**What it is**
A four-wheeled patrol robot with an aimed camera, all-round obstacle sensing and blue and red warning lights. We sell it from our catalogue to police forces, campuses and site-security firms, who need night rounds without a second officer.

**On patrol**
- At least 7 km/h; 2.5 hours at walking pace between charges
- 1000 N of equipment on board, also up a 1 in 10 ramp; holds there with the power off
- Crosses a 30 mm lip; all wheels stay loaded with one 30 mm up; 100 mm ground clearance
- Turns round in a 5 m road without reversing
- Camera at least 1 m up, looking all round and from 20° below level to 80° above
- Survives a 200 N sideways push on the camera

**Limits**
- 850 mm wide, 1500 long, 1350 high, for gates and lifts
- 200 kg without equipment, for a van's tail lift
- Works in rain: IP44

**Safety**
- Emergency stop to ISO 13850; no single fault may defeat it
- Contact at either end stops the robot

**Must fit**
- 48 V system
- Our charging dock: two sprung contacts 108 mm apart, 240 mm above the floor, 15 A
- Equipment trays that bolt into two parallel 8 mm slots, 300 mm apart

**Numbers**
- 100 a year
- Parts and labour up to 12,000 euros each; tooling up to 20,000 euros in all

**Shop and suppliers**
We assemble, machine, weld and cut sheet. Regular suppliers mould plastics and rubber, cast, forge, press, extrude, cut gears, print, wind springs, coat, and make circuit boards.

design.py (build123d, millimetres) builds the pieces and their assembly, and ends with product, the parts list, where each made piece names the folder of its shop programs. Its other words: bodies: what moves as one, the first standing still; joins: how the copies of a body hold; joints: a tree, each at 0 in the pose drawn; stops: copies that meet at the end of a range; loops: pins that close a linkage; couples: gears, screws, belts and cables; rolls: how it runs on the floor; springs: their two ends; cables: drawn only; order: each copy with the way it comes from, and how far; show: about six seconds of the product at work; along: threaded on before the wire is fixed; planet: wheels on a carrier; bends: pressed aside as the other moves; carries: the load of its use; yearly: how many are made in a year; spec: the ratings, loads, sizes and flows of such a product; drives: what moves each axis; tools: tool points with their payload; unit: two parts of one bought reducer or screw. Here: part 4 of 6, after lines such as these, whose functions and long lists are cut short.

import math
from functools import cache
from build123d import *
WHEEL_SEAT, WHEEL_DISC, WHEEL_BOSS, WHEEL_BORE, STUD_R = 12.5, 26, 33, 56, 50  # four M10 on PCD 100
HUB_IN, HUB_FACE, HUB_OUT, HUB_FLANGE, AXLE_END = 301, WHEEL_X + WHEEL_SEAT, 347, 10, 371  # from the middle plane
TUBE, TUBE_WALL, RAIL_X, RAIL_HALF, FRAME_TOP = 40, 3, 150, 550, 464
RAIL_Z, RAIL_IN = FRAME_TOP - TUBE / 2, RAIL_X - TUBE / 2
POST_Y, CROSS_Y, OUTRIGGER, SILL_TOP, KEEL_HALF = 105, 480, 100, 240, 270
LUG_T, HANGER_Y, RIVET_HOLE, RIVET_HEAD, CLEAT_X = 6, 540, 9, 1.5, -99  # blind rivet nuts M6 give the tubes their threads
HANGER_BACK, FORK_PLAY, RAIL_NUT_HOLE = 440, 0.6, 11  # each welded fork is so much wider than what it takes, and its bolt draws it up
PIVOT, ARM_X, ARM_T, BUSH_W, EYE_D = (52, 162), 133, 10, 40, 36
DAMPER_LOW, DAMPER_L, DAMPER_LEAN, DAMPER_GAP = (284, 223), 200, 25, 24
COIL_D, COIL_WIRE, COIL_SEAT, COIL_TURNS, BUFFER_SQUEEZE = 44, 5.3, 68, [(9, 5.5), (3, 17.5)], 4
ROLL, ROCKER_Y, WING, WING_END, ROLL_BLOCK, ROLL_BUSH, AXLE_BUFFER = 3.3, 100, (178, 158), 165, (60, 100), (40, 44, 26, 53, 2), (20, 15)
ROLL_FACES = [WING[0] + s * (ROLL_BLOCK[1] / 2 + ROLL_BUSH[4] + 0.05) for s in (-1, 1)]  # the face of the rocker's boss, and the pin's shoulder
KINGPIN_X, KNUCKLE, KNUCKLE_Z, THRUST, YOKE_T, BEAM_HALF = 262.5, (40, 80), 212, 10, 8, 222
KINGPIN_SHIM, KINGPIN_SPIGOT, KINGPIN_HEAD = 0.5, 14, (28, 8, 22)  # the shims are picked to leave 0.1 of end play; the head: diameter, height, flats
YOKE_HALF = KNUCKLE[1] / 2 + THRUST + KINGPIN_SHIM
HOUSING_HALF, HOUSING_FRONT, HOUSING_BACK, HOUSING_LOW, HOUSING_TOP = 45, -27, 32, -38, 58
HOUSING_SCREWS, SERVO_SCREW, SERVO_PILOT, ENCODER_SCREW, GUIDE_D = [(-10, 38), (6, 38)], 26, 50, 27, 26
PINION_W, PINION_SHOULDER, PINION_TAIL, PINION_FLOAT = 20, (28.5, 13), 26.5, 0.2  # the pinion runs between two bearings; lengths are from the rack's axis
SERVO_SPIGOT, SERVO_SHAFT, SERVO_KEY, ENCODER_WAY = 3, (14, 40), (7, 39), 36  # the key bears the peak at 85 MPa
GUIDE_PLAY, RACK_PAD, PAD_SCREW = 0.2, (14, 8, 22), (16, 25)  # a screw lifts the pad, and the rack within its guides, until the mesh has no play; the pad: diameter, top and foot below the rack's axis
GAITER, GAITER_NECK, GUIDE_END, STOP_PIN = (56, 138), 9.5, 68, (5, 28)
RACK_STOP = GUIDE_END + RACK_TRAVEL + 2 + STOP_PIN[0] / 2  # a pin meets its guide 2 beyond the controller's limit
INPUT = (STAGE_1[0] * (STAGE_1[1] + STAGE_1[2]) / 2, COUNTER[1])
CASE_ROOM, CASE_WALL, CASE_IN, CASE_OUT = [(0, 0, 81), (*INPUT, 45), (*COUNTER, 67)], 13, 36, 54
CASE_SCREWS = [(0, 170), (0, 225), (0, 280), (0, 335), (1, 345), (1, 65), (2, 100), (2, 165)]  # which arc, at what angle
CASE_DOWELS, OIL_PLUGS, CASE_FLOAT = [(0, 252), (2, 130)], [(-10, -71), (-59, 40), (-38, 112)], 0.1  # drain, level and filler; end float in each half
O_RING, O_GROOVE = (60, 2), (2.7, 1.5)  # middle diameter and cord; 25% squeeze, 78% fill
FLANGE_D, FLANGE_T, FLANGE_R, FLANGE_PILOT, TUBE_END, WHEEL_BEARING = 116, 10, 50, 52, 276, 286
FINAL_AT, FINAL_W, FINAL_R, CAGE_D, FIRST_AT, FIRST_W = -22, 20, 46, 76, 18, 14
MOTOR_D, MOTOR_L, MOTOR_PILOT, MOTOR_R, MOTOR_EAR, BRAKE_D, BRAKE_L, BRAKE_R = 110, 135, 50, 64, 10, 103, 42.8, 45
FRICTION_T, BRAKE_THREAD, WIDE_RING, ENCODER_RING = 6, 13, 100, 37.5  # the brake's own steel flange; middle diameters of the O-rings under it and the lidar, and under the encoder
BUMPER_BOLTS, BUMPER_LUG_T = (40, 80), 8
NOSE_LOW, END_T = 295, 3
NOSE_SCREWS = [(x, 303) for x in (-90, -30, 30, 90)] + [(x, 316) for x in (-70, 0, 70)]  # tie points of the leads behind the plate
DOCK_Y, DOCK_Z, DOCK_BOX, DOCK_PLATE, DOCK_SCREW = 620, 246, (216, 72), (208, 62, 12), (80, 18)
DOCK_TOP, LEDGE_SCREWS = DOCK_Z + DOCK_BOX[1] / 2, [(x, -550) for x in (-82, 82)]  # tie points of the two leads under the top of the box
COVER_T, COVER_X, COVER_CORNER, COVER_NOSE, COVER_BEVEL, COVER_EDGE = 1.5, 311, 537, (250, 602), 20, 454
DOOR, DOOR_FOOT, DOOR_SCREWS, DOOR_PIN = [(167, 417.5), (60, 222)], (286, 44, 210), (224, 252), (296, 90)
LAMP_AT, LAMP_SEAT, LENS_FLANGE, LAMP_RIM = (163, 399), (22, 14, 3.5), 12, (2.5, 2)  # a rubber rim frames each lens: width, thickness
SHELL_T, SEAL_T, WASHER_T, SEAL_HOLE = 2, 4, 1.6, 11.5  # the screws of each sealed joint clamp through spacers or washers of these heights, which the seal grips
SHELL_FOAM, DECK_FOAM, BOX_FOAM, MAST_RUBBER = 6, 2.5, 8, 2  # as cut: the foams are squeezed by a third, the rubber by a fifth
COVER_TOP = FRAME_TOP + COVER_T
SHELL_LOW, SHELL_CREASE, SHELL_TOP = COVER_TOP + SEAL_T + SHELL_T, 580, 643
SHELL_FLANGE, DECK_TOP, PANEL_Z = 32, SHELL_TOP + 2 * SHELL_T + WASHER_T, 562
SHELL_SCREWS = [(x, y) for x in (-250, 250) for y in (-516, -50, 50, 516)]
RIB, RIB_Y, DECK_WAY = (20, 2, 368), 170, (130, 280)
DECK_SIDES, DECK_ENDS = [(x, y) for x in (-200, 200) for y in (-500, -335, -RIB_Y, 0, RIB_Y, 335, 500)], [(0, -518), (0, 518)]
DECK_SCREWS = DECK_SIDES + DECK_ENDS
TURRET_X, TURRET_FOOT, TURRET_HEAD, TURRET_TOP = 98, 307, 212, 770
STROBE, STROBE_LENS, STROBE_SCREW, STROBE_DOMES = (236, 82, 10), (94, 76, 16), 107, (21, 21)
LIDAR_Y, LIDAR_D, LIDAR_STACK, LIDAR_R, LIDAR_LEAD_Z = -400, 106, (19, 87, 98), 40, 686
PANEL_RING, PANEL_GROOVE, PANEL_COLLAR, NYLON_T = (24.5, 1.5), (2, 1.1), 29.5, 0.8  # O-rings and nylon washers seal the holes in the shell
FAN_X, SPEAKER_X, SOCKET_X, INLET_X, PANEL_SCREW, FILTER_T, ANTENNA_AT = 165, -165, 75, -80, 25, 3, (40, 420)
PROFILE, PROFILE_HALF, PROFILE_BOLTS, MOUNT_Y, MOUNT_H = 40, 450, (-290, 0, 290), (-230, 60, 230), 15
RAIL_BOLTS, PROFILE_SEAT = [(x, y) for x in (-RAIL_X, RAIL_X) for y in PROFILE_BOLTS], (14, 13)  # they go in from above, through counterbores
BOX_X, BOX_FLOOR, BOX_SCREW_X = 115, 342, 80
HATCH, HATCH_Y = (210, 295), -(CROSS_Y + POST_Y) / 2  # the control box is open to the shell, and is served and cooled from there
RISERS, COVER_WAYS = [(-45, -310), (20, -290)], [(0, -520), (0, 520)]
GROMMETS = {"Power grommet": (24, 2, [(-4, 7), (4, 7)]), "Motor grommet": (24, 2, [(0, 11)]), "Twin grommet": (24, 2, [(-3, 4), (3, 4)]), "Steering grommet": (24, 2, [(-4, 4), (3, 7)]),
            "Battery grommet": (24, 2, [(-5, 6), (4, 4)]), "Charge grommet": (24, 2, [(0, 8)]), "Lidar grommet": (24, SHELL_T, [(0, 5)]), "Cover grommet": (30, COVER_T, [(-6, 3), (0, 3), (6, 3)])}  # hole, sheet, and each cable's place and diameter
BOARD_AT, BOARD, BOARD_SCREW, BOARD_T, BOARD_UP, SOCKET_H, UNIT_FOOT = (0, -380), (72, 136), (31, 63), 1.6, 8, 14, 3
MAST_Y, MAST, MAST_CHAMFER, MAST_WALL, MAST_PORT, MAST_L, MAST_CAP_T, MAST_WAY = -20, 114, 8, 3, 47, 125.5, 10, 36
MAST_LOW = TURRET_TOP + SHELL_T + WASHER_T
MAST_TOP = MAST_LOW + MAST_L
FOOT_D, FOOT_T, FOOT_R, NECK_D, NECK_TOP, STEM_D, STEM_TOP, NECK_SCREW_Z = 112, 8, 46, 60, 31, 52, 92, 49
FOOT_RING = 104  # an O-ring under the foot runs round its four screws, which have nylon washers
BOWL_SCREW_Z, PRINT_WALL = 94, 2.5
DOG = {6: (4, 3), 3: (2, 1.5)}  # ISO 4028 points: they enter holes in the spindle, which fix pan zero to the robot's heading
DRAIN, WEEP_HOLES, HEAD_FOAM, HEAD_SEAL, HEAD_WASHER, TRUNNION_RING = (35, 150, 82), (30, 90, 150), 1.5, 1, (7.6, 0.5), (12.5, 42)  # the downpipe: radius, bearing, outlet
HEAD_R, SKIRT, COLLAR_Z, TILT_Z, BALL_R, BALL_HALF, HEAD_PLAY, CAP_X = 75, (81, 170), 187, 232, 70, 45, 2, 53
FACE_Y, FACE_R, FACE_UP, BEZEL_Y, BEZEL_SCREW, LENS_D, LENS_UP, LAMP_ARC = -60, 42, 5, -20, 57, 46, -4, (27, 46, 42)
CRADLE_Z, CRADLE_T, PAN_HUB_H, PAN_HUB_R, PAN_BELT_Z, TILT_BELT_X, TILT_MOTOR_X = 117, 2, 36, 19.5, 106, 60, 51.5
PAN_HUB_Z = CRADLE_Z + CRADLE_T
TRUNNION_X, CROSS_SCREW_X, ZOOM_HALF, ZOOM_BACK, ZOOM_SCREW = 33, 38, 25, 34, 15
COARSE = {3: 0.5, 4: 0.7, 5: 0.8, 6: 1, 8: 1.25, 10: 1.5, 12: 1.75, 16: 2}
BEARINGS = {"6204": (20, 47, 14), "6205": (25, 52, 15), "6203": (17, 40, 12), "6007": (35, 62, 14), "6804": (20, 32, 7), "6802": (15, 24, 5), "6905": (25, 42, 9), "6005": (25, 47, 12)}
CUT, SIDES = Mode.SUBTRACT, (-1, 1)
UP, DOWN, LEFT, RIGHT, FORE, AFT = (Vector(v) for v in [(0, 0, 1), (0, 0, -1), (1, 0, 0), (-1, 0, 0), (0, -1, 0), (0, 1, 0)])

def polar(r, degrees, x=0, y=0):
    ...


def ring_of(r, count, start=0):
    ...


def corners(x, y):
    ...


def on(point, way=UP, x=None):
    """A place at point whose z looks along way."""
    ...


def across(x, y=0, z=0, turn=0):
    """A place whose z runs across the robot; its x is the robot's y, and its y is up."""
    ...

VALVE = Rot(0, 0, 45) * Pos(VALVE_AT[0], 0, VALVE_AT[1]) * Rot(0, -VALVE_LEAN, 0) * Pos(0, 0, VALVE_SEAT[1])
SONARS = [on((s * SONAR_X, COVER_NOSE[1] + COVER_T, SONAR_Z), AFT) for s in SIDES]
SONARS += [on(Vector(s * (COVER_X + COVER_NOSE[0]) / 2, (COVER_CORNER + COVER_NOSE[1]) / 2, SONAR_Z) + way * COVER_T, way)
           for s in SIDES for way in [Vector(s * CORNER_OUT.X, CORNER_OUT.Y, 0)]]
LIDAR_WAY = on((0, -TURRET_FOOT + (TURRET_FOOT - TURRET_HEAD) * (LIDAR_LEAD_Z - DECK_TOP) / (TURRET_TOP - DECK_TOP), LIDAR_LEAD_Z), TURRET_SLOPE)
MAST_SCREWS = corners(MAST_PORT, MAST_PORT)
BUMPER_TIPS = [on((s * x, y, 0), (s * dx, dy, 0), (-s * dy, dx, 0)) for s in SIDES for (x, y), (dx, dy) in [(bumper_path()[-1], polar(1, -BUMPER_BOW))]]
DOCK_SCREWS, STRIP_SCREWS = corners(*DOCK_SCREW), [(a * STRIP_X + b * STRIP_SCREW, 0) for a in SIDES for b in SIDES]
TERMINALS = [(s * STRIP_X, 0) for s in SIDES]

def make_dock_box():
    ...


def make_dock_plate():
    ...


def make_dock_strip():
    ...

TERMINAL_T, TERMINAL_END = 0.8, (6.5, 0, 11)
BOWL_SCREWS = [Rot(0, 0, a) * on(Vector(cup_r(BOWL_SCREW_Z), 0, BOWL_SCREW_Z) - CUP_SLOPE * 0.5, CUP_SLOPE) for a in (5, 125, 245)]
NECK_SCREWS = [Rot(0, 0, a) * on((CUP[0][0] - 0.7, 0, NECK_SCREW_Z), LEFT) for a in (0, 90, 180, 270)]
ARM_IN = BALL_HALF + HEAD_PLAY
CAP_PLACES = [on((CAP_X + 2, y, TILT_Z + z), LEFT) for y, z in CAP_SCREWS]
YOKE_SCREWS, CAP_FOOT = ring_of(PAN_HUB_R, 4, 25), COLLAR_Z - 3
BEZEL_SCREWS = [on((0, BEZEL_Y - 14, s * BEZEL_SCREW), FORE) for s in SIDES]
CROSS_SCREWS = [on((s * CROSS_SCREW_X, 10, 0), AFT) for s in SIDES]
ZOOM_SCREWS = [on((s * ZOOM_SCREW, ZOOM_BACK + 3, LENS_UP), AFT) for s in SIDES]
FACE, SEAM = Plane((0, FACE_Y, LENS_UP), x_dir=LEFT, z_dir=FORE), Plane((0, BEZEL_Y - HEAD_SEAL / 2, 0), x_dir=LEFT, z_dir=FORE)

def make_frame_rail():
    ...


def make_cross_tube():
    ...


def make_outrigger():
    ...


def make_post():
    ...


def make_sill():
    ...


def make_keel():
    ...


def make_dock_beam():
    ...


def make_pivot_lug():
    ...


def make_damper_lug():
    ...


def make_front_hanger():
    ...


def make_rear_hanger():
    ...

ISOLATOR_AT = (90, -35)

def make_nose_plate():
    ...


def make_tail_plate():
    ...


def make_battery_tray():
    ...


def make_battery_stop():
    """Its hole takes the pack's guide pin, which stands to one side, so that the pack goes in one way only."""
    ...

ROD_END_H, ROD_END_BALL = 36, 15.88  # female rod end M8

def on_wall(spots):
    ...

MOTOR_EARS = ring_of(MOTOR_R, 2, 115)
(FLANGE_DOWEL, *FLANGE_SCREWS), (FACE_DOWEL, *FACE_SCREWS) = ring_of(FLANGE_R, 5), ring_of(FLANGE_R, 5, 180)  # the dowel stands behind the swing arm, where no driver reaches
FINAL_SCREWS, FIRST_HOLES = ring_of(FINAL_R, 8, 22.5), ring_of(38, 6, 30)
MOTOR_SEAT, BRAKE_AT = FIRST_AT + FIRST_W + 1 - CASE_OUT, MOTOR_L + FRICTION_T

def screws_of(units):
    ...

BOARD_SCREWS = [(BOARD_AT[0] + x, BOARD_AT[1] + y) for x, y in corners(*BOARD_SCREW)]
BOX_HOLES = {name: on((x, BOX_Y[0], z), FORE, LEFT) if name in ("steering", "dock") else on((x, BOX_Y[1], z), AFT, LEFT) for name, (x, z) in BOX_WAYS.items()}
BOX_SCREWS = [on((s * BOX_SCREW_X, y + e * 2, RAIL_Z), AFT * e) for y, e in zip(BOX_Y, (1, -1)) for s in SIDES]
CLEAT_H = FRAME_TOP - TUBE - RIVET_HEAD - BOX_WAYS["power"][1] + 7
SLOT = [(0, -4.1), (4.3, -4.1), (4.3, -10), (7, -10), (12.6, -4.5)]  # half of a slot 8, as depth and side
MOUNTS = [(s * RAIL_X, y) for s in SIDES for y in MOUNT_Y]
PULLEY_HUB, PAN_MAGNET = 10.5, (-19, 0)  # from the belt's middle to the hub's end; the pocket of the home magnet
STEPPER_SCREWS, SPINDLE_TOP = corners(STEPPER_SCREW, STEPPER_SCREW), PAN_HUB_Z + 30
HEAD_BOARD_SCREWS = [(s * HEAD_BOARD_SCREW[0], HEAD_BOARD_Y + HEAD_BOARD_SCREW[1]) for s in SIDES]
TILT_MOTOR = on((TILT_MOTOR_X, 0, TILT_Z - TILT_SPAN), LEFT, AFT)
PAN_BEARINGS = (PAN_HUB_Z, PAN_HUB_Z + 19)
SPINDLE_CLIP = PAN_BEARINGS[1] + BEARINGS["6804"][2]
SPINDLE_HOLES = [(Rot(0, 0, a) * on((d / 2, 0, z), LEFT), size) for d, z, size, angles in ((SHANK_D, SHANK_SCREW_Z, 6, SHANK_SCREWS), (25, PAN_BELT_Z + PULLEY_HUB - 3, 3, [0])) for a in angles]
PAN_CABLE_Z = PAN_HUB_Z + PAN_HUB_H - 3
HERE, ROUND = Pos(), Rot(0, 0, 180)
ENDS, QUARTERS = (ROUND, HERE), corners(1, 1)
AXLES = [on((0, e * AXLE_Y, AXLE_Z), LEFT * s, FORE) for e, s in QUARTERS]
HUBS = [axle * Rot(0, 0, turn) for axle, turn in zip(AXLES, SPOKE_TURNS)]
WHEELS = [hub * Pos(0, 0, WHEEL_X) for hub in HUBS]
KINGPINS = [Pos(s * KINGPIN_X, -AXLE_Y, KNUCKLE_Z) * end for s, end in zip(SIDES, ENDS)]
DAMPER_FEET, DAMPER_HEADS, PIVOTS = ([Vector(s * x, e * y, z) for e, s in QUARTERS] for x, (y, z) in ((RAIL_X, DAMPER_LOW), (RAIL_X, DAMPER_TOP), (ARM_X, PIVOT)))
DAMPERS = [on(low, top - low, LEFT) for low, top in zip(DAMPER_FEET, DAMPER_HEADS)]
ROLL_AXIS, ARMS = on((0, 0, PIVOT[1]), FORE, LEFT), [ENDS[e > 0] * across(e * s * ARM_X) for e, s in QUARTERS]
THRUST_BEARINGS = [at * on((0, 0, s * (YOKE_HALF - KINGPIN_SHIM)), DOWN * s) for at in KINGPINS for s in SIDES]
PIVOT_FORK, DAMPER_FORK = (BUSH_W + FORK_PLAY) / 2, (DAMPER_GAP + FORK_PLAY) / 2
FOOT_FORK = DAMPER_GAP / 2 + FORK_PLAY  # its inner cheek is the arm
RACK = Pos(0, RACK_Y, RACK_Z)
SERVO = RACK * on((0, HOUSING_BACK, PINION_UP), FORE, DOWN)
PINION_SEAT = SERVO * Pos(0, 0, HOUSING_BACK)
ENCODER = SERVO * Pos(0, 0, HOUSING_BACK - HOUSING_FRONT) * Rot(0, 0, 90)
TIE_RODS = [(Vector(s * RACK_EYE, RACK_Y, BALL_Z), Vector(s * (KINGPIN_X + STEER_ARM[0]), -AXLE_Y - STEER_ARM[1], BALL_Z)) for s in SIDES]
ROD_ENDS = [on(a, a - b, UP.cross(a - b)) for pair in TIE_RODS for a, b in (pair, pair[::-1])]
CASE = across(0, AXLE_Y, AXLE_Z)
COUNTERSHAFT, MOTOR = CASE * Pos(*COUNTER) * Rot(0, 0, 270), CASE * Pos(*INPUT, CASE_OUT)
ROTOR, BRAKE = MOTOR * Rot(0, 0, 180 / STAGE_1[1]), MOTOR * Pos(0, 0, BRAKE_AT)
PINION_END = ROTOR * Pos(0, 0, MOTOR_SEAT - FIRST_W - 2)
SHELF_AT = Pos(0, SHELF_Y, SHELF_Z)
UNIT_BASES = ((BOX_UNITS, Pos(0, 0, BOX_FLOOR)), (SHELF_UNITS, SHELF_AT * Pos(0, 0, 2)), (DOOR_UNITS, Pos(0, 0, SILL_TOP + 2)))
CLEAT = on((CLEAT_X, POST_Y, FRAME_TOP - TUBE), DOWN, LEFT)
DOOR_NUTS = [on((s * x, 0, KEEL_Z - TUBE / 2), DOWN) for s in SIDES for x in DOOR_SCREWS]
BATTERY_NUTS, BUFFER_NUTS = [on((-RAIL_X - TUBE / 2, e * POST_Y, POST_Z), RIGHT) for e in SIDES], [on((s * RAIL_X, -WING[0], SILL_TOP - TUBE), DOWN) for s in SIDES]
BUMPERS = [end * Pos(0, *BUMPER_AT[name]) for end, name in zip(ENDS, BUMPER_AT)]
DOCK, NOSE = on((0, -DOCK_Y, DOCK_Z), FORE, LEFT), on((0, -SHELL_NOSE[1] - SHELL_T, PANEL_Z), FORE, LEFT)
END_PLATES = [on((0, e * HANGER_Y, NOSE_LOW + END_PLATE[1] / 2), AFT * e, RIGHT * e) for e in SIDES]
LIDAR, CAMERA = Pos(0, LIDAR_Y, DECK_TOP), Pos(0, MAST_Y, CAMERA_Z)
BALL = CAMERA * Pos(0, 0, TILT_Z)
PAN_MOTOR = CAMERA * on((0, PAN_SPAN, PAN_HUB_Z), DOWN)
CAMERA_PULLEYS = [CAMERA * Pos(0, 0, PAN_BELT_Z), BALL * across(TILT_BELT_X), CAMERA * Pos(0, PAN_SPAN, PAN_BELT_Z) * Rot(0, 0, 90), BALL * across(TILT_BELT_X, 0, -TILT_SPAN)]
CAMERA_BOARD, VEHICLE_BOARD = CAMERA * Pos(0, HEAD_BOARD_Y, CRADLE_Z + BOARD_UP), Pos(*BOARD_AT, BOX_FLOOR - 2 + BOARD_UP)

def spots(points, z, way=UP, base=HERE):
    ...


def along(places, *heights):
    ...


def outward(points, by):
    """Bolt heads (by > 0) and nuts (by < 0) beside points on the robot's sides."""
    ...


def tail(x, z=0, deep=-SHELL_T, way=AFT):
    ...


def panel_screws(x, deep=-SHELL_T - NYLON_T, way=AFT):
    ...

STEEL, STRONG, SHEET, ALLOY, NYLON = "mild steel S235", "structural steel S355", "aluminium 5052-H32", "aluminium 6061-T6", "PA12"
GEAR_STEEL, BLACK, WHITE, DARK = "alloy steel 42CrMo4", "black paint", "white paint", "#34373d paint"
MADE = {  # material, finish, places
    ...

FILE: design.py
    "Hub spacer": ("steel C45", "blackened steel", HUBS[:2]),
    "Rack housing": (ALLOY, "black anodised aluminium", [RACK]),
    "Rack guide": ("phosphor bronze", "bronze", [RACK * on((0, 0, 0), LEFT * s) for s in SIDES]),
    "Rack": (GEAR_STEEL, "blackened steel", [RACK]),
    "Steering pinion": (GEAR_STEEL, "steel", [PINION_SEAT]),
    "Pinion spacer": (ALLOY, "aluminium", [PINION_SEAT]),
    "Rack pad": ("phosphor bronze", "bronze", [RACK]),
    "Gear case": (ALLOY, "black anodised aluminium", [CASE]),
    "Gear case lid": (ALLOY, "black anodised aluminium", [CASE]),
    "Final wheel": (GEAR_STEEL, "steel", [CASE * Pos(0, 0, FINAL_AT)]),
    "Countershaft": (GEAR_STEEL, "steel", [COUNTERSHAFT]),
    "First wheel": (GEAR_STEEL, "steel", along([COUNTERSHAFT], FIRST_AT)),
    "Motor pinion": (GEAR_STEEL, "steel", [PINION_END]),
    "Pinion washer": ("mild steel S235", "blackened steel", along([PINION_END], -2)),
    "Axle flange": (STRONG, BLACK, AXLES[2:]),
    "Axle tube": (STRONG, BLACK, AXLES[2:]),
    "Bearing housing": (STRONG, BLACK, AXLES[2:]),
    "Half shaft": (GEAR_STEEL, "steel", HUBS[2:]),
    "Rear hub": ("steel C45", "blackened steel", HUBS[2:]),
    "Wheel": ("aluminium A356", "aluminium", WHEELS),
    "Wheel cap": (ALLOY, "aluminium", along(WHEELS, WHEEL_BOSS)),
    "Control box": (SHEET, BLACK, [HERE]),
    "Box seal": ("foam", "black foam", [Pos(0, HATCH_Y, FRAME_TOP)]),
    "Vehicle board": ("FR4", "green plastic", [VEHICLE_BOARD]),
    "Cover": ("steel DC01", WHITE, [HERE]),
    "Side skirt": ("steel DC01", WHITE, ENDS),
    "Fascia": ("steel DC01", WHITE, ENDS),
    "Door": ("steel DC01", WHITE, ENDS),
    "Lamp lens A": ("acrylic", "#6f6660 plastic", ENDS),
    "Lamp lens B": ("acrylic", "#6f6660 plastic", ENDS),
    "Lamp rim": ("rubber EPDM", "black rubber", [end * on((0, COVER_NOSE[1] + LAMP_RIM[1] / 2, 0), FORE * s, LEFT * s) for end in ENDS for s in SIDES]),

    "Payload rail": ("aluminium 6063-T6", "aluminium", [on((s * RAIL_X, 0, COVER_TOP + PROFILE / 2), AFT, LEFT) for s in SIDES]),
    "Electronics tray": (SHEET, "aluminium", [SHELF_AT]),
    "Shell seal": ("foam", "black foam", [Pos(0, 0, COVER_TOP + (SEAL_T - SHELL_FOAM) / 2)]),
    "Shell side": (SHEET, WHITE, ENDS),
    "Shell nose": (SHEET, WHITE, [ROUND]),
    "Shell tail": (SHEET, WHITE, [HERE]),
    "Deck": (SHEET, WHITE, [Pos(0, 0, DECK_TOP - SHELL_T)]),
    "Deck seal": ("foam", "grey foam", [Pos(0, 0, DECK_TOP - SHELL_T - (WASHER_T + DECK_FOAM) / 2)]),
    "Deck rib": ("aluminium 6063-T6", WHITE, [across(0, e * RIB_Y, DECK_TOP - SHELL_T - RIB[0] / 2) for e in SIDES]),
    "Turret top": (SHEET, WHITE, [HERE]),
    "Turret side": (SHEET, WHITE, ENDS),
    "Mast doubler": (SHEET, WHITE, [Pos(0, MAST_Y, TURRET_TOP)]),
    "Mast gasket": ("rubber EPDM", "#77787c rubber", [Pos(0, MAST_Y, MAST_LOW + (MAST_RUBBER - WASHER_T) / 2)]),
    "Mast": ("aluminium 6063-T6", "aluminium", [Pos(0, MAST_Y, MAST_LOW)]),
    "Cap gasket": ("rubber EPDM", "#b8b9bd rubber", [Pos(0, MAST_Y, MAST_TOP + (MAST_RUBBER + WASHER_T) / 2)]),
    "Mast cap": (ALLOY, WHITE, [CAMERA]),
    "Pedestal": (ALLOY, WHITE, [CAMERA]),
    "Camera cup": (NYLON, WHITE, [CAMERA]),
    "Camera bowl": (NYLON, WHITE, [CAMERA]),
    "Pan spindle": ("stainless steel 303", "stainless steel", [CAMERA]),
    "Pan hub": (ALLOY, "aluminium", [CAMERA]),
    "Pan spacer": (ALLOY, "aluminium", [CAMERA]),
    "Pan cradle": (SHEET, "aluminium", [CAMERA]),
    "Camera board": ("FR4", "green plastic", [CAMERA_BOARD]),
    "Camera yoke": (NYLON, DARK, [CAMERA]),
    "Arm cover": (NYLON, DARK, [CAMERA * end for end in ENDS]),
    "Arm seal": ("foam", "black foam", [BALL * across(s * (CAP_X + HEAD_SEAL / 2)) for s in SIDES]),
    "Camera ball": ("aluminium A356", DARK, [BALL]),
    "Camera bezel": ("aluminium A356", DARK, [BALL]),
    "Bezel seal": ("foam", "black foam", [BALL * Location(SEAM)]),
    "Lens window": ("acrylic", "#2b56b8 glass", [BALL * Location(FACE)]),
    "Lamp window": ("PC", "#070b18 plastic", [BALL * Location(FACE)]),
    "Drive trunnion": ("stainless steel 303", "stainless steel", [BALL * on((0, 0, 0), LEFT, AFT)]),
    "Idle trunnion": ("stainless steel 303", "stainless steel", [BALL * on((0, 0, 0), RIGHT, AFT)]),
}


def thread(d, start, end, male=False, pitch=None):
    return {"male": male, "d": d, "pitch": pitch or COARSE[d], "from": list(start), "to": list(end)}


def threads(d, points, z0, z1):
    return [thread(d, (*p, z0), (*p, z1)) for p in points]


def unit(name, material, finish, grams, places, **more):
    return {"bought": name, "material": material, "finish": finish, "grams": grams, **more}, places


DAMPER, BUSH, THRUST_BEARING = "coil-over damper 200 mm with spherical eyes and rubber bump stop, progressive spring 12 to 46 N/mm", "rubber-metal pivot bush 10 x 28 x 40", "kingpin thrust bearing with dust shroud, 20 x 35 x 10"
STEERING_SERVO, STEERING_ENCODER = "servo motor 48 V 150 W with planetary gearbox 50:1, IP65", "absolute magnetic shaft encoder 14 bit, 5 V, potted, IP67"
ROD_END, DIFFERENTIAL = "rod end SI8T/K", "bevel differential gearbox 250 N m, side gears with 26 splines"
DRIVE_MOTOR, MOTOR_ENCODER = "brushless motor 48 V 1000 W, 3.2 N m, 3000 rpm, two-bolt flange, oil-sealed shaft, IP65", "magnetic incremental encoder 1024 lines, 5 V, in a closed metal cap, IP65"
PARK_BRAKE = "spring-applied brake 8 N m, 24 V, bore 14, with steel friction flange, cover ring and hand release, IP65"
LIDAR_UNIT, STROBE_UNIT = "lidar 16 beams, 12 V 10 W, IP67", "LED strobe, blue and red, 24 V 18 W, IP65"
PAN_STEPPER, TILT_STEPPER = "stepper motor NEMA 14, 35 x 42, 0.25 N m, 0.8 A, 7.5 ohm", "stepper motor NEMA 14, 35 x 28, 0.12 N m, 0.6 A, 10 ohm"
UNIT_KINDS = {"Motor controller": ("brushless motor controller 48 V 60 A, CAN, enable input", 1100), "Steering driver": ("servo driver 48 V 12 A with input fuse, CAN, enable input", 350),
              "Contactor": ("contactor 48 V 100 A with mirror contact, coil 24 V", 400), "Precharge unit": ("precharge relay with resistor, 47 ohm, 60 V, coil 24 V", 90),
              "Fuse holder": ("sealed fuse block with negative bar, fuses of 60 A, 20 A and 15 A, IP66", 190), "Charge diode": ("ideal-diode module with two inputs, a status output for each and a current limit of 15 A, 60 V 25 A", 90),
              "Converter 24 V": ("DC/DC converter 48 V to 24 V 10 A", 450), "Converter 12 V": ("DC/DC converter 48 V to 12 V 15 A", 450),
              "Computer": ("fanless industrial computer 12 V 60 W", 2600), "Network switch": ("Ethernet switch, 5 ports, 12 V 4 W", 400), "Router": ("4G and Wi-Fi router 12 V 6 W", 350),
              "Inertial unit": ("inertial and satellite navigation unit 5 V 1 W", 90), "Distributor": ("distribution block 12 V 20 A, six ways with electronic circuit breakers", 130),
              "Radio receiver": ("radio-control receiver 2.4 GHz, S.BUS with failsafe, 5 V", 30)}
GROMMET_PLACES = {"Power grommet": [BOX_HOLES["power"]], "Motor grommet": [BOX_HOLES["motor"]], "Twin grommet": [BOX_HOLES["signal"], BOX_HOLES["dock"]], "Steering grommet": [BOX_HOLES["steering"]],
                  "Battery grommet": [BOX_HOLES["battery"]], "Charge grommet": [BOX_HOLES["charge"]], "Lidar grommet": along([LIDAR_WAY], SHELL_T), "Cover grommet": spots(COVER_WAYS, COVER_TOP)}

BOUGHT = {  # what is sold as a unit, and its places
    "Tyre": unit("tubeless tyre 420 x 104 for rim 10 x 3.5", "rubber", "#2e2e31 rubber", 2900, WHEELS),
    "Valve": unit("snap-in tubeless tyre valve, rubber base with a brass stem", "rubber", "brass", 8, [at * VALVE for at in WHEELS]),
    "Safety edge": unit("self-adhesive safety edge 30 x 16, EPDM, with 8.2 kohm end resistor and moulded lead, IP67", "rubber", "#3c4148 rubber", 170, BUMPERS),
    "Bumper cap": unit("rubber end cap for a safety edge on a 30 x 20 bar", "rubber", "#3c4148 rubber", 12, [at * tip for at in BUMPERS for tip in BUMPER_TIPS]),
    "Ring terminal": unit("angled ring terminal 2.5 mm2, M3, with adhesive-lined sleeve", "copper", "tin", 1.2, spots(TERMINALS, DOCK_PLATE[2], DOWN, DOCK)),
    "Roll bush": unit("flanged composite bush 40 x 44 x 26, flange 53", "steel lined with bronze and PTFE", "zinc steel", 61, [ROLL_AXIS * on((0, 0, WING[0] + s * ROLL_BLOCK[1] / 2), UP * s) for s in SIDES]),
    "Roll washer": unit("large or penny washer ISO7093 M16, 50 x 3, zinc steel", "zinc steel", "zinc steel", 41, along([ROLL_AXIS], ROLL_FACES[1])),
    "Axle buffer": unit("rubber bump stop 20 x 15, one M6 stud 18 mm", "rubber", "black rubber", 13, along(BUFFER_NUTS, RIVET_HEAD), threads=[thread(6, (0, 0, 0), (0, 0, -18), True)]),
    "Pivot bush": unit(BUSH, "rubber in a steel shell", "black rubber", 45, [across(*p) for p in PIVOTS]),
    "Pivot sleeve": unit(BUSH, "steel", "zinc steel", 38, [across(*p) for p in PIVOTS]),
    "Damper body": unit(DAMPER, "steel", BLACK, 380, DAMPERS),
    "Damper rod": unit(DAMPER, "steel", BLACK, 220, DAMPERS),
    "Damper buffer": unit(DAMPER, "rubber", "black rubber", 10, DAMPERS),
    "Damper sleeve": unit(DAMPER, "steel", "zinc steel", 12, [across(*p) for p in DAMPER_FEET + DAMPER_HEADS]),
    "Coil spring": unit(DAMPER, "spring steel", "#d0202a paint", 250, along(DAMPERS, COIL_SEAT)),
    "Kingpin bush": unit("wrapped plain bush 20 x 23 x 20", "bronze", "bronze", 16, [at * on((0, 0, s * KNUCKLE[1] / 2), DOWN * s) for at in KINGPINS for s in SIDES]),
    "Thrust race": unit(THRUST_BEARING, "bearing steel", "ground steel", 15, THRUST_BEARINGS),
    "Thrust cage": unit(THRUST_BEARING, "bearing steel", "ground steel", 23, THRUST_BEARINGS),
    "Kingpin shim": unit("shim ring 20 x 28 x 0.5, steel, DIN 988", "steel", "steel", 1.2, along(THRUST_BEARINGS, -KINGPIN_SHIM)),
    "Grease nipple": unit("grease nipple M6, DIN 71412 A, straight", "zinc steel", "zinc steel", 3.1, [at * on((0, -KNUCKLE[0] / 2, 0), FORE) for at in KINGPINS], threads=[thread(6, (0, 0, 0), (0, 0, -5.5), True)]),
    "Servo case": unit(STEERING_SERVO, "aluminium", "#4a4d55 paint", 2100, [SERVO]),
    "Servo shaft": unit(STEERING_SERVO, "steel", "ground steel", 95, [SERVO], threads=threads(5, [(0, 0)], SERVO_SHAFT[1], SERVO_SHAFT[1] - 12.5)),
    "Steering encoder": unit(STEERING_ENCODER, "aluminium", BLACK, 45, [ENCODER]),
    "Encoder magnet": unit(STEERING_ENCODER, "stainless steel", "stainless steel", 20, along([SERVO], SERVO_SHAFT[1]), threads=[thread(5, (0, 0, 0), (0, 0, -10), True)]),
    "Gaiter": unit("steering rack gaiter 28 / 20 x 82", "rubber", "black rubber", 40, [RACK * on((0, 0, 0), LEFT * s) for s in SIDES]),
    "Gaiter clip": unit("ear clip 32 x 7", "stainless steel", "stainless steel", 4, [RACK * on((s * (GAITER[0] + 2), 0, 0), LEFT * s, DOWN) for s in SIDES], flexible=True),
    "Gaiter end clip": unit("ear clip 24 x 7", "stainless steel", "stainless steel", 3, [RACK * on((s * (GAITER[1] - GAITER_NECK + 0.5), 0, 0), LEFT * s, DOWN) for s in SIDES], flexible=True),
    "Rod end": unit(ROD_END, "zinc steel", "zinc steel", 32.7, ROD_ENDS, threads=threads(8, [(0, 0)], -ROD_END_H, 16 - ROD_END_H)),
    "Rod end ball": unit(ROD_END, "bearing steel", "chrome", 10.3, ROD_ENDS),
    "Differential cage": unit(DIFFERENTIAL, "ductile iron", "grey steel", 1450, [CASE]),
    "Side gear right": unit(DIFFERENTIAL, "steel", "steel", 220, HUBS[2:3]),
    "Side gear left": unit(DIFFERENTIAL, "steel", "steel", 270, HUBS[3:]),
    "Gear key": unit("parallel key DIN 6885 A 6 x 6 x 28", "steel C45", "steel", 7.5, [COUNTERSHAFT]),
    "Shaft seal": unit("rotary shaft seal 25 x 40 x 7, type A, nbr", "rubber NBR", "black rubber", 9, along(AXLES[2:], CASE_OUT + FLANGE_T - 11)),
    "Bearing circlip": unit("circlip DIN 472 J52", "spring steel", "blackened steel", 9, along(AXLES[2:], HUB_IN)),
    "Motor stator": unit(DRIVE_MOTOR, "aluminium, steel and copper", BLACK, 3900, [MOTOR], threads=threads(5, ring_of(BRAKE_R, 3, 90), MOTOR_L, MOTOR_L - BRAKE_THREAD)),
    "Motor rotor": unit(DRIVE_MOTOR, "steel and magnets", "steel", 1900, [ROTOR], threads=threads(4, [(0, 0)], MOTOR_SEAT - FIRST_W - 1.5, MOTOR_SEAT - FIRST_W + 9.5)),
    "Brake body": unit(PARK_BRAKE, "mild steel S235", "zinc steel", 1380, [BRAKE], threads=threads(3, [(s * 23, 0) for s in SIDES], BRAKE_L, BRAKE_L - 7)),
    "Brake disc": unit(PARK_BRAKE, "steel hub, aluminium disc with linings", "black linings", 130, along([ROTOR], BRAKE_AT)),
    "Brake flange": unit(PARK_BRAKE, "nitrided steel", "grey steel", 340, [BRAKE]),
    "Brake cover ring": unit(PARK_BRAKE, "rubber NBR", "black rubber", 14, [BRAKE]),
    "Motor encoder": unit(MOTOR_ENCODER, "aluminium", BLACK, 40, along([BRAKE], BRAKE_L)),
    "Encoder disc": unit(MOTOR_ENCODER, "aluminium", "aluminium", 5, along([ROTOR], BRAKE_AT + BRAKE_L)),
    "Battery": unit("lithium battery pack 48 V 20 Ah with protection board on CAN, thermistor, 80 A fuse and its own charging port, slide-in case with handle, sealed to IP65", "lithium cells in a steel case", "#23262b paint", 11000, [Pos(0, 0, SILL_TOP + 2)]),
    **{name: unit(UNIT_KINDS[name][0], "aluminium", "#565b63 paint", UNIT_KINDS[name][1], [base * Pos(x, y)]) for units, base in UNIT_BASES for name, (x, y, *_) in units.items()},
    **{name: unit(f"split sealing grommet {hole} for {t} mm sheet, cables " + " and ".join(str(d) for _, d in cables), "rubber", "black rubber", 4, GROMMET_PLACES[name])
       for name, (hole, t, cables) in GROMMETS.items()},
    "Rivet nut": unit("blind rivet nut M6, flat head, sheet 0.5-3, steel", "zinc steel", "zinc steel", 4.3, [*along(BOX_SCREWS, -2 - FORK_PLAY / 2 - RIVET_HEAD), *DOOR_NUTS, CLEAT, *BATTERY_NUTS, *BUFFER_NUTS],
                      threads=threads(6, [(0, 0)], -7.5, -14)),
    "Cable cleat": unit("twin cable clamp for two cables of 7", "pp", "black plastic", 12, along([CLEAT], RIVET_HEAD)),
    "Cable bush": unit("nylon cable bush 5 x 4.3 x 8", "pa6", "white plastic", 0.1, [CAMERA * on((*polar(15.5, 225), PAN_CABLE_Z - 0.5), RIGHT + FORE)]),
    "Seal spacer": unit("aluminium round spacer M6 x 4, plain, outside 12", "aluminium", "aluminium", 0.9, spots(SHELL_SCREWS, COVER_TOP)),
    "Stop pin": unit("slotted spring pin ISO 8752 5 x 28, heavy duty", "spring steel", "blackened steel", 2.6, spots([(s * RACK_STOP, 0) for s in SIDES], 0, UP, RACK)),
    "Plug seal": unit("bonded seal M12, 12.7 x 18 x 1.5, nitrile", "zinc steel", "zinc steel", 1.3, spots(OIL_PLUGS, -CASE_OUT, DOWN, CASE)),
    "Breather": unit("breather plug M12 with splash guard", "brass", "brass", 35, spots(OIL_PLUGS[2:], -CASE_OUT - 1.5, DOWN, CASE), threads=[thread(12, (0, 0, 0), (0, 0, -12), True)]),
    "Filter": unit("splash filter for a 60 mm fan, IP44", "pa6", "black plastic", 6, [tail(x, 0, 0, FORE) for x in (FAN_X, INLET_X)]),
    "Isolator": unit("battery isolator switch 60 V 100 A, 22 mm", "pa6", "red plastic", 110, [END_PLATES[1] * Pos(*ISOLATOR_AT, END_T)], threads=[thread(22, (0, 0, 0), (0, 0, -13), True, 1.5)]),
    "Stop button": unit("emergency stop button 22 mm, 40 mm head, twist release, 2 NC", "pa6", "red plastic", 56, [tail(0)], threads=[thread(22, (0, 0, 0), (0, 0, -13), True, 1.5)]),
    "Switch nut": unit("panel nut M22 x 1.5", "pa6", "grey plastic", 4, [END_PLATES[1] * Pos(*ISOLATOR_AT), tail(0, 0, 0)], threads=[thread(22, (0, 0, 0), (0, 0, -5), False, 1.5)]),
    "Charge socket": unit("charging socket, 3 poles, 60 V 25 A, for 2.5 mm2, 20 mm", "zinc", "nickel", 35, [tail(SOCKET_X)], threads=[thread(20, (0, 0, 0), (0, 0, -13), True, 1)]),
    "Socket nut": unit("panel nut M20 x 1", "brass", "nickel", 8, [tail(SOCKET_X, 0, 0)], threads=[thread(20, (0, 0, 0), (0, 0, -5), False, 1)]),
    "Fan": unit("axial fan 60 x 60 x 25, 12 V 2 W, 38 m3/h", "pbt", "black plastic", 55, [tail(FAN_X, 0, FILTER_T, FORE)]),
    "Speaker": unit("waterproof speaker 66 mm, 4 ohm 10 W", "steel and plastic", "black plastic", 140, [tail(SPEAKER_X, 0, 0, FORE)]),
    "Lamp": unit("LED lamp module 24 V 3 W on a finned heat sink, IP65", "aluminium", "aluminium", 26, [end * on((s * LAMP_AT[0], COVER_NOSE[1] - 4, LAMP_AT[1]), AFT, LEFT) for end in ENDS for s in SIDES]),
    "Sonar": unit("ultrasonic range sensor 22 mm, snap-in, RS-485, 24 V", "abs", "white plastic", 15, [end * at for end in ENDS for at in SONARS]),
    "Rail nut": unit("blind rivet nut M8, reduced head, sheet 0.5-3, steel", "zinc steel", "zinc steel", 5.33, spots(RAIL_BOLTS, FRAME_TOP), threads=threads(8, [(0, 0)], -8.4, -16.4)),
    "Mount nut": unit("T-slot nut, slot 8, M6", "steel", "zinc steel", 11, spots(MOUNTS, -MOUNT_H - SLOT[1][0], UP, SHELF_AT), threads=threads(6, [(0, 0)], 0, -6.2)),
    "Rubber mount": unit("anti-vibration mount 20 x 15, M6 stud and tapped hole", "rubber on steel plates", "black rubber", 18, spots(MOUNTS, -MOUNT_H, UP, SHELF_AT),
                         threads=[thread(6, (0, 0, 0), (0, 0, -10), True), thread(6, (0, 0, MOUNT_H), (0, 0, MOUNT_H - 7))]),
    "Strobe base": unit(STROBE_UNIT, "aluminium", WHITE, 260, [NOSE]),
    "Strobe lens blue": unit(STROBE_UNIT, "polycarbonate", "#1546c8 plastic", 50, [NOSE * Pos(-STROBE_LENS[0] / 2 - 1, 0, STROBE[2])]),
    "Strobe lens red": unit(STROBE_UNIT, "polycarbonate", "#e0101e plastic", 50, [NOSE * Pos(STROBE_LENS[0] / 2 + 1, 0, STROBE[2])]),
    "Lidar base": unit(LIDAR_UNIT, "aluminium", "aluminium", 330, [LIDAR], threads=threads(4, ring_of(LIDAR_R, 4, 45), 0, 9)),
    "Lidar window": unit(LIDAR_UNIT, "polycarbonate", "#101216 plastic", 500, [LIDAR]),
    "Lidar cap": unit(LIDAR_UNIT, "aluminium", "aluminium", 120, [LIDAR]),
    "Antenna": unit("puck antenna for satellite, 4G, Wi-Fi and radio control, M12 stud", "abs", "white plastic", 110, spots([ANTENNA_AT], DECK_TOP), threads=[thread(12, (0, 0, 0), (0, 0, -14), True, 1)]),
    "Antenna nut": unit("panel nut M12 x 1", "brass", "nickel", 6, spots([ANTENNA_AT], DECK_TOP - SHELL_T), threads=[thread(12, (0, 0, 0), (0, 0, -5), False, 1)]),
    "Slip ring": unit("capsule slip ring 12.4 mm, 12 ways, 2 A", "plastic", "black plastic", 8, along([CAMERA], SPINDLE_TOP)),
    "Spindle circlip": unit("circlip DIN 471 A20", "spring steel", "blackened steel", 1.3, along([CAMERA], SPINDLE_CLIP)),
    **{name: unit(f"dog-point set screw ISO 4028 M{d} x {length}", "stainless steel", "stainless steel", grams, [CAMERA * at for at, size in SPINDLE_HOLES if size == d], threads=[thread(d, (0, 0, 0), (0, 0, length - DOG[d][1]), True)])
       for name, d, length, grams in (("Shank screw", 6, 20, 3.2), ("Pan pulley screw", 3, 5, 0.2))},
    "Pan motor": unit(PAN_STEPPER, "laminated steel", BLACK, 215, [PAN_MOTOR], threads=threads(3, STEPPER_SCREWS, 0, -4.5)),
    "Pan motor shaft": unit(PAN_STEPPER, "stainless steel 303", "ground steel", 7, [PAN_MOTOR]),
    "Tilt motor": unit(TILT_STEPPER, "laminated steel", BLACK, 125, [CAMERA * TILT_MOTOR], threads=threads(3, STEPPER_SCREWS, 0, -4.5)),
    "Tilt motor shaft": unit(TILT_STEPPER, "stainless steel 303", "ground steel", 7, [CAMERA * TILT_MOTOR]),
    "Pan pulley": unit("timing pulley GT2, 64 teeth, 6 mm belt, bore 25", "aluminium", "aluminium", 25, CAMERA_PULLEYS[:1], threads=[thread(3, (12.5, 0, 7.5), (16, 0, 7.5))]),
    "Tilt pulley": unit("timing pulley GT2, 64 teeth, 6 mm belt, bore 15", "aluminium", "aluminium", 30, CAMERA_PULLEYS[1:2], threads=[thread(3, (7.5, 0, 7.5), (11, 0, 7.5))]),
    "Motor pulley": unit("GT2 pinion, 16 teeth, bore 5, 12 mm hub with one set screw", "aluminium", "aluminium", 3.3, CAMERA_PULLEYS[2:], threads=[thread(3, (2.5, 0, 7.5), (6, 0, 7.5))]),
    "Pan belt": unit("timing belt GT2, 6 wide, endless, 172 long", "rubber", "black rubber", 1.3, [CAMERA_PULLEYS[0] * Rot(0, 0, 90)], flexible=True),
    "Tilt belt": unit("timing belt GT2, 6 wide, endless, 268 long", "rubber", "black rubber", 2, [CAMERA_PULLEYS[1] * Rot(0, 0, -90)], flexible=True),
    "Zoom camera": unit("zoom block camera 20x, Ethernet, 12 V 5 W", "metal and glass", BLACK, 260, along([BALL], LENS_UP),
                        threads=[thread(3, (s * ZOOM_SCREW, ZOOM_BACK, 0), (s * ZOOM_SCREW, ZOOM_BACK - 6, 0)) for s in SIDES]),
    "Infrared lamp": unit("infrared LED module 12 V 2 W on a finned aluminium heat sink", "aluminium", BLACK, 15, [BALL * Location(FACE) * Pos(0, 0, -4)]),
    "Home switch": unit("Hall switch 5 V", "plastic", "black plastic", 0.5, [CAMERA * on((-20, 0, CRADLE_Z), DOWN, LEFT), BALL * on((-ARM_IN - PRINT_WALL, 0, -30), RIGHT)]),
}

RING_GRAMS = {"6007": (50, 105), "6905": (14, 28), "6005": (26, 54)}
BEARING_PLACES = {
    "Hub bearing": ("6204", along(AXLES[:2], HUB_IN, HUB_OUT - BEARINGS["6204"][2])),
    "Wheel bearing": ("6205", along(AXLES[2:], WHEEL_BEARING)),
    "Cage bearing": ("6007", along(AXLES[2:], CASE_IN)),
    "Counter bearing": ("6203", along([COUNTERSHAFT], -CASE_IN - BEARINGS["6203"][2], CASE_IN)),
    "Pinion bearing": ("6005", along([PINION_SEAT], -PINION_SHOULDER[1] - BEARINGS["6005"][2])),
    "Nose bearing": ("6905", along([PINION_SEAT], PINION_SHOULDER[1])),
    "Pan bearing": ("6804", along([CAMERA], *PAN_BEARINGS)),
    "Tilt bearing": ("6802", [BALL * on((s * (CAP_X - 4.5), 0, 0), LEFT * s) for s in SIDES]),
}

STANDARD = {  # designation, places. Screws without a lock nut go in with medium thread locker, which also seals their threads.
    "Wheel stud": ("ISO4017 M10x35", [at for hub in HUBS for at in spots(ring_of(STUD_R, 4, 45), HUB_FACE - HUB_FLANGE, DOWN, hub)]),
    "Wheel washer": ("ISO7089 M10", [at for wheel in WHEELS for at in spots(ring_of(STUD_R, 4, 45), WHEEL_DISC, UP, wheel)]),
    "Wheel nut": ("DIN1587 M10", [at for wheel in WHEELS for at in spots(ring_of(STUD_R, 4, 45), WHEEL_DISC + 2, UP, wheel)]),
    "Axle washer": ("ISO7089 M16", along(HUBS, HUB_OUT)),
    "Axle nut": ("ISO10511 M16", along(HUBS, HUB_OUT + 3) + along([ROLL_AXIS], ROLL_FACES[1] + 3)),
    "Kingpin washer": ("ISO7089 M12", [at * on((0, 0, -YOKE_HALF - YOKE_T), DOWN) for at in KINGPINS]),
    "Kingpin nut": ("ISO10511 M12", [at * on((0, 0, -YOKE_HALF - YOKE_T - 2.5), DOWN) for at in KINGPINS]),
    "Pivot bolt": ("ISO4762 M10x65", outward(PIVOTS, PIVOT_FORK + LUG_T)),
    "Pivot nut": ("ISO10511 M10", outward(PIVOTS, -PIVOT_FORK - LUG_T)),
    "Damper foot bolt": ("ISO4762 M8x55", outward(DAMPER_FEET, FOOT_FORK + LUG_T)),
    "Damper head bolt": ("ISO4762 M8x50", outward(DAMPER_HEADS, DAMPER_FORK + LUG_T)),
    "Damper nut": ("ISO10511 M8", outward(DAMPER_FEET, -DAMPER_GAP / 2 - ARM_T) + outward(DAMPER_HEADS, -DAMPER_FORK - LUG_T)),
    "Housing screw": ("ISO4762 M6x16", [RACK * on((s * (HOUSING_HALF + LUG_T), y, z), LEFT * s) for s in SIDES for y, z in HOUSING_SCREWS]),
    "Pad screw": (f"ISO4026 M{PAD_SCREW[0]}x{PAD_SCREW[1]}", [RACK * on((0, 0, -RACK_PAD[2] - PAD_SCREW[1]), DOWN)]),
    "Pad lock nut": (f"ISO4035 M{PAD_SCREW[0]}", [RACK * on((0, 0, HOUSING_LOW), DOWN)]),
    "Servo screw": ("ISO4762 M5x16", spots(corners(SERVO_SCREW, SERVO_SCREW), -8, DOWN, SERVO)),
    "Steering encoder screw": ("ISO4762 M4x12", spots([(s * ENCODER_SCREW, 0) for s in SIDES], 4, UP, ENCODER)),
    "Tie rod": ("ROD M8x70", [on((a + b) / 2, a - b) * Pos(0, 0, 35) for a, b in TIE_RODS]),
    "Jam nut": ("ISO4035 M8", [at * on((0, 0, -ROD_END_H), DOWN, LEFT) for at in ROD_ENDS]),
    "Ball washer": ("ISO7089 M8", [on(p + UP * 6) for pair in TIE_RODS for p in pair]),
    "Inner ball bolt": ("ISO4762 M8x30", [on(a + DOWN * 6, DOWN) for a, _ in TIE_RODS]),
    "Outer ball bolt": ("ISO4762 M8x25", [on(b + DOWN * 6, DOWN) for _, b in TIE_RODS]),
    "Case screw": ("ISO4762 M6x70", spots(on_wall(CASE_SCREWS), -CASE_OUT, DOWN, CASE)),
    "Case dowel": ("ISO2338 6x20", spots(on_wall(CASE_DOWELS), -10, UP, CASE)),
    "Drain plug": ("ISO4017 M12x16", spots(OIL_PLUGS[:1], -CASE_OUT - 1.5, DOWN, CASE)),
    "Level plug": ("ISO4017 M12x16", spots(OIL_PLUGS[1:2], -CASE_OUT - 1.5, DOWN, CASE)),
    "Flange dowel": ("ISO2338 6x20", [at * Pos(*FLANGE_DOWEL, CASE_OUT - 10) for at in AXLES[2:]]),
    "O-ring": (f"ORING {O_RING[0] - O_RING[1]}x{O_RING[1]}", along(AXLES[2:] + [CASE * Pos(*INPUT)], CASE_OUT - O_GROOVE[1] / 2)),
    "Panel ring": (f"ORING {PANEL_RING[0] - PANEL_RING[1]:g}x{PANEL_RING[1]}", along([NOSE, tail(0), tail(SOCKET_X), Pos(*ANTENNA_AT, DECK_TOP)], PANEL_GROOVE[1] / 2)),
    "Vent ring": (f"ORING {O_RING[0] - O_RING[1]}x{O_RING[1]}", [tail(x, 0, O_GROOVE[1] / 2, FORE) for x in (FAN_X, SPEAKER_X, INLET_X)]),
    "Brake ring": (f"ORING {WIDE_RING - O_RING[1]}x{O_RING[1]}", along([MOTOR], MOTOR_L + O_GROOVE[1] / 2)),
    "Lidar ring": (f"ORING {WIDE_RING - O_RING[1]}x{O_RING[1]}", along([LIDAR], O_GROOVE[1] / 2)),
    "Encoder ring": (f"ORING {ENCODER_RING - PANEL_RING[1]:g}x{PANEL_RING[1]}", along([BRAKE], BRAKE_L + PANEL_GROOVE[1] / 2)),
    "Trunnion ring": (f"ORING {TRUNNION_RING[0]}x{PANEL_RING[1]}", [BALL * across(s * TRUNNION_RING[1]) for s in SIDES]),
    "Final wheel screw": ("ISO4017 M6x20", spots(FINAL_SCREWS, FINAL_AT - 8, DOWN, CASE)),
    "Flange bolt": ("ISO4762 M8x20", [at for axle in AXLES[2:] for at in spots(FLANGE_SCREWS, CASE_OUT + FLANGE_T, UP, axle)]),
    "Motor screw": ("ISO4762 M8x20", spots(MOTOR_EARS, MOTOR_EAR, UP, MOTOR)),
    "Pinion screw": ("ISO4762 M4x12", spots([(0, 0)], -2, DOWN, PINION_END)),
    "Brake screw": ("ISO4762 M5x60", spots(ring_of(BRAKE_R, 3, 90), BRAKE_L, UP, BRAKE)),
    "Motor encoder screw": ("ISO4762 M3x8", spots([(s * 23, 0) for s in SIDES], BRAKE_L + 3, UP, BRAKE)),
    "Bumper bolt": ("ISO4017 M8x16", [at * on((s * (RAIL_IN - LUG_T), -y, 0), RIGHT * s) for at in BUMPERS for s in SIDES for y in BUMPER_BOLTS]),
    "Dock nut": ("CLINCH M5", spots(DOCK_SCREWS, -2, DOWN, DOCK)),
    "Ledge nut": ("CLINCH M5", spots(LEDGE_SCREWS, DOCK_TOP - 2, DOWN)),
    "Ledge screw": ("ISO7380 M5x8", spots(LEDGE_SCREWS, DOCK_TOP)),

    "Dock screw": ("ISO4762 M5x12", spots(DOCK_SCREWS, DOCK_PLATE[2] - 5, UP, DOCK)),
    "Strip screw": ("ISO4762 M3x16", spots(STRIP_SCREWS, 0, DOWN, DOCK)),
    "Terminal washer": ("DIN137 M3", spots(TERMINALS, DOCK_PLATE[2] - TERMINAL_T, DOWN, DOCK)),
    "Terminal screw": ("ISO4762 M3x5", spots(TERMINALS, DOCK_PLATE[2] - TERMINAL_T - 0.5, DOWN, DOCK)),
    "Nose screw": ("ISO7380 M4x8", [on((x, -HANGER_Y - END_T, z), FORE) for x, z in NOSE_SCREWS]),
    "Battery screw": ("ISO4762 M6x20", along(BATTERY_NUTS, RIVET_HEAD + END_T)),
    "Box screw": ("ISO4762 M6x20", BOX_SCREWS),
    "Cleat screw": ("ISO4762 M6x40", along([CLEAT], RIVET_HEAD + CLEAT_H)),
    **{f"{name} unit {kind}": (size, spots(screws_of(units), z, way, base)) for name, (units, base) in zip(("Box", "Tray", "Door"), UNIT_BASES)
       for kind, size, z, way in (("nut", "CLINCH M4", -2, DOWN), ("screw", "ISO4762 M4x8", UNIT_FOOT, UP))},
    "Standoff": ("STANDOFF M3x8", spots(BOARD_SCREWS, BOX_FLOOR - 2) + spots(HEAD_BOARD_SCREWS, CRADLE_Z, UP, CAMERA)),
    "Board screw": ("ISO4762 M3x6", spots(BOARD_SCREWS, BOX_FLOOR - 2 + BOARD_UP + BOARD_T) + spots(HEAD_BOARD_SCREWS, CRADLE_Z + BOARD_UP + BOARD_T, UP, CAMERA)),
    "Rail bolt": ("ISO4762 M8x45", spots(RAIL_BOLTS, COVER_TOP + PROFILE - PROFILE_SEAT[1])),
    "Door stud": ("STUD M5x12", spots(corners(*DOOR_PIN), DOOR[0][1])),
    "Door screw": ("ISO7380 M6x20", along(DOOR_NUTS, RIVET_HEAD + COVER_T)),
    "Tray screw": ("ISO4762 M6x8", spots(MOUNTS, 2, UP, SHELF_AT)),
    "Shell nut": ("CLINCH M6", spots(SHELL_SCREWS, SHELL_LOW)),
    "Shell screw": ("ISO4762 M6x12", spots(SHELL_SCREWS, FRAME_TOP, DOWN)),
    "Strobe nut": ("CLINCH M4", spots([(s * STROBE_SCREW, 0) for s in SIDES], -SHELL_T, DOWN, NOSE)),
    "Strobe screw": ("ISO7380 M4x16", spots([(s * STROBE_SCREW, 0) for s in SIDES], STROBE[2], UP, NOSE)),
    "Sealing washer": ("NYLON M4", [at for x in (FAN_X, SPEAKER_X, INLET_X) for at in panel_screws(x, -SHELL_T)]),
    "Fan screw": ("ISO7380 M4x40", panel_screws(FAN_X)),
    "Panel screw": ("ISO7380 M4x12", panel_screws(SPEAKER_X) + panel_screws(INLET_X)),
    "Panel lock nut": ("ISO10511 M4", panel_screws(FAN_X, FILTER_T + 25, FORE) + panel_screws(SPEAKER_X, FILTER_T, FORE) + panel_screws(INLET_X, FILTER_T, FORE)),
    "Deck nut": ("CLINCH M4", spots(DECK_SIDES, SHELL_TOP, DOWN)),
    "Deck end nut": ("CLINCH M4", spots(DECK_ENDS, SHELL_TOP, DOWN)),
    "Deck washer": ("ISO7089 M6", spots(DECK_SCREWS, SHELL_TOP + SHELL_T)),
    "Mast washer": ("ISO7089 M6", spots(MAST_SCREWS, MAST_LOW - WASHER_T, UP, Pos(0, MAST_Y))),
    "Cap washer": ("ISO7089 M6", spots(MAST_SCREWS, MAST_TOP, UP, Pos(0, MAST_Y))),
    "Deck screw": ("ISO7380 M4x8", spots(DECK_SCREWS, DECK_TOP)),
    "Lidar screw": ("ISO4762 M4x10", spots(ring_of(LIDAR_R, 4, 45), -SHELL_T, DOWN, LIDAR)),
    "Mast screw": ("ISO4762 M6x20", spots(MAST_SCREWS, TURRET_TOP - 4, DOWN, Pos(0, MAST_Y))),
    "Mast cap screw": ("ISO10642 M6x25", spots(MAST_SCREWS, 0, UP, CAMERA)),
    "Pedestal ring": (f"ORING {FOOT_RING - O_RING[1]}x{O_RING[1]}", along([CAMERA], O_GROOVE[1] / 2)),
    "Pedestal washer": ("NYLON M6", spots(ring_of(FOOT_R, 4), FOOT_T, UP, CAMERA)),
    "Pedestal screw": ("ISO7380 M6x20", spots(ring_of(FOOT_R, 4), FOOT_T + WASHER_T, UP, CAMERA)),
    "Neck screw": ("ISO7380 M4x10", [CAMERA * at for at in NECK_SCREWS]),
    **{f"{name} {kind}": (size, along(places, z))
       for name, places, wall in (("Bowl", [CAMERA * at for at in BOWL_SCREWS], 2.4), ("Arm cover", [CAMERA * end * at for end in ENDS for at in CAP_PLACES], 2))
       for kind, size, z in (("insert", "INSERT M3x4", -wall), ("screw", "ISO7380 M3x6", 0))},
    "Cradle screw": ("ISO4762 M3x8", spots(ring_of(PAN_HUB_R, 4, 45), CRADLE_Z, DOWN, CAMERA)),
    "Bezel screw": ("ISO7380 M3x20", [BALL * at for at in BEZEL_SCREWS]),
    "Yoke washer": ("NYLON M3", spots(YOKE_SCREWS, PAN_HUB_Z + PAN_HUB_H + 3, UP, CAMERA)),
    "Yoke screw": ("ISO4762 M3x8", spots(YOKE_SCREWS, PAN_HUB_Z + PAN_HUB_H + 3 + HEAD_WASHER[1], UP, CAMERA)),
    "Stepper washer": ("ISO7089 M3", [at for motor in (PAN_MOTOR, CAMERA * TILT_MOTOR) for at in spots(STEPPER_SCREWS, CRADLE_T, UP, motor)]),
    "Stepper screw": ("ISO4762 M3x6", [at for motor in (PAN_MOTOR, CAMERA * TILT_MOTOR) for at in spots(STEPPER_SCREWS, CRADLE_T + 0.5, UP, motor)]),
    "Pulley screw": ("ISO4026 M3x3", [at * on((bore / 2 + 3, 0, PULLEY_HUB - 3), LEFT) for at, bore in zip(CAMERA_PULLEYS[1:], (14.98, 5, 5))]),
    "Trunnion washer": ("NYLON M3", [BALL * at for at in CROSS_SCREWS]),
    "Trunnion screw": ("ISO4762 M3x6", along([BALL * at for at in CROSS_SCREWS], HEAD_WASHER[1])),
    "Zoom washer": ("NYLON M3", [BALL * at for at in ZOOM_SCREWS]),
    "Zoom screw": ("ISO4762 M3x8", along([BALL * at for at in ZOOM_SCREWS], HEAD_WASHER[1])),
    "Home magnet": ("MAGNET 4x1.5", [CAMERA * Pos(*PAN_MAGNET, PAN_BELT_Z + 4), BALL * on((1.6 - BALL_HALF, 0, -30), RIGHT)]),
}

AT = {name: entry[-1] for table in (MADE, BOUGHT, STANDARD) for name, entry in table.items()}
AT |= {f"{name} {ring}": places for name, (_, places) in BEARING_PLACES.items() for ring in ("inner", "outer")}


if __name__ == "__main__":
    assembly = Compound(children=[
        *[at * make_frame_rail() for at in AT["Frame rail"]],  # Frame rail
        *[at * make_cross_tube() for at in AT["Cross tube"]],  # Cross tube
        *[at * make_outrigger() for at in AT["Outrigger"]],  # Outrigger
        *[at * make_post() for at in AT["Post"]],  # Post
        *[at * make_sill() for at in AT["Sill"]],  # Sill
        *[at * make_keel() for at in AT["Keel"]],  # Keel
        *[at * make_dock_beam() for at in AT["Dock beam"]],  # Dock beam
        *[at * make_pivot_lug() for at in AT["Pivot lug"]],  # Pivot lug
        *[at * make_damper_lug() for at in AT["Damper lug"]],  # Damper lug
        *[at * make_front_hanger() for at in AT["Front hanger"]],  # Front hanger
        *[at * make_rear_hanger() for at in AT["Rear hanger"]],  # Rear hanger
        *[at * make_nose_plate() for at in AT["Nose plate"]],  # Nose plate
        *[at * make_tail_plate() for at in AT["Tail plate"]],  # Tail plate
        *[at * make_battery_tray() for at in AT["Battery tray"]],  # Battery tray
        *[at * make_battery_stop() for at in AT["Battery stop"]],  # Battery stop
        *[at * make_dock_box() for at in AT["Dock box"]],  # Dock box
        *[at * make_dock_plate() for at in AT["Dock plate"]],  # Dock plate
        *[at * make_dock_strip() for at in AT["Dock strip"]],  # Dock strip
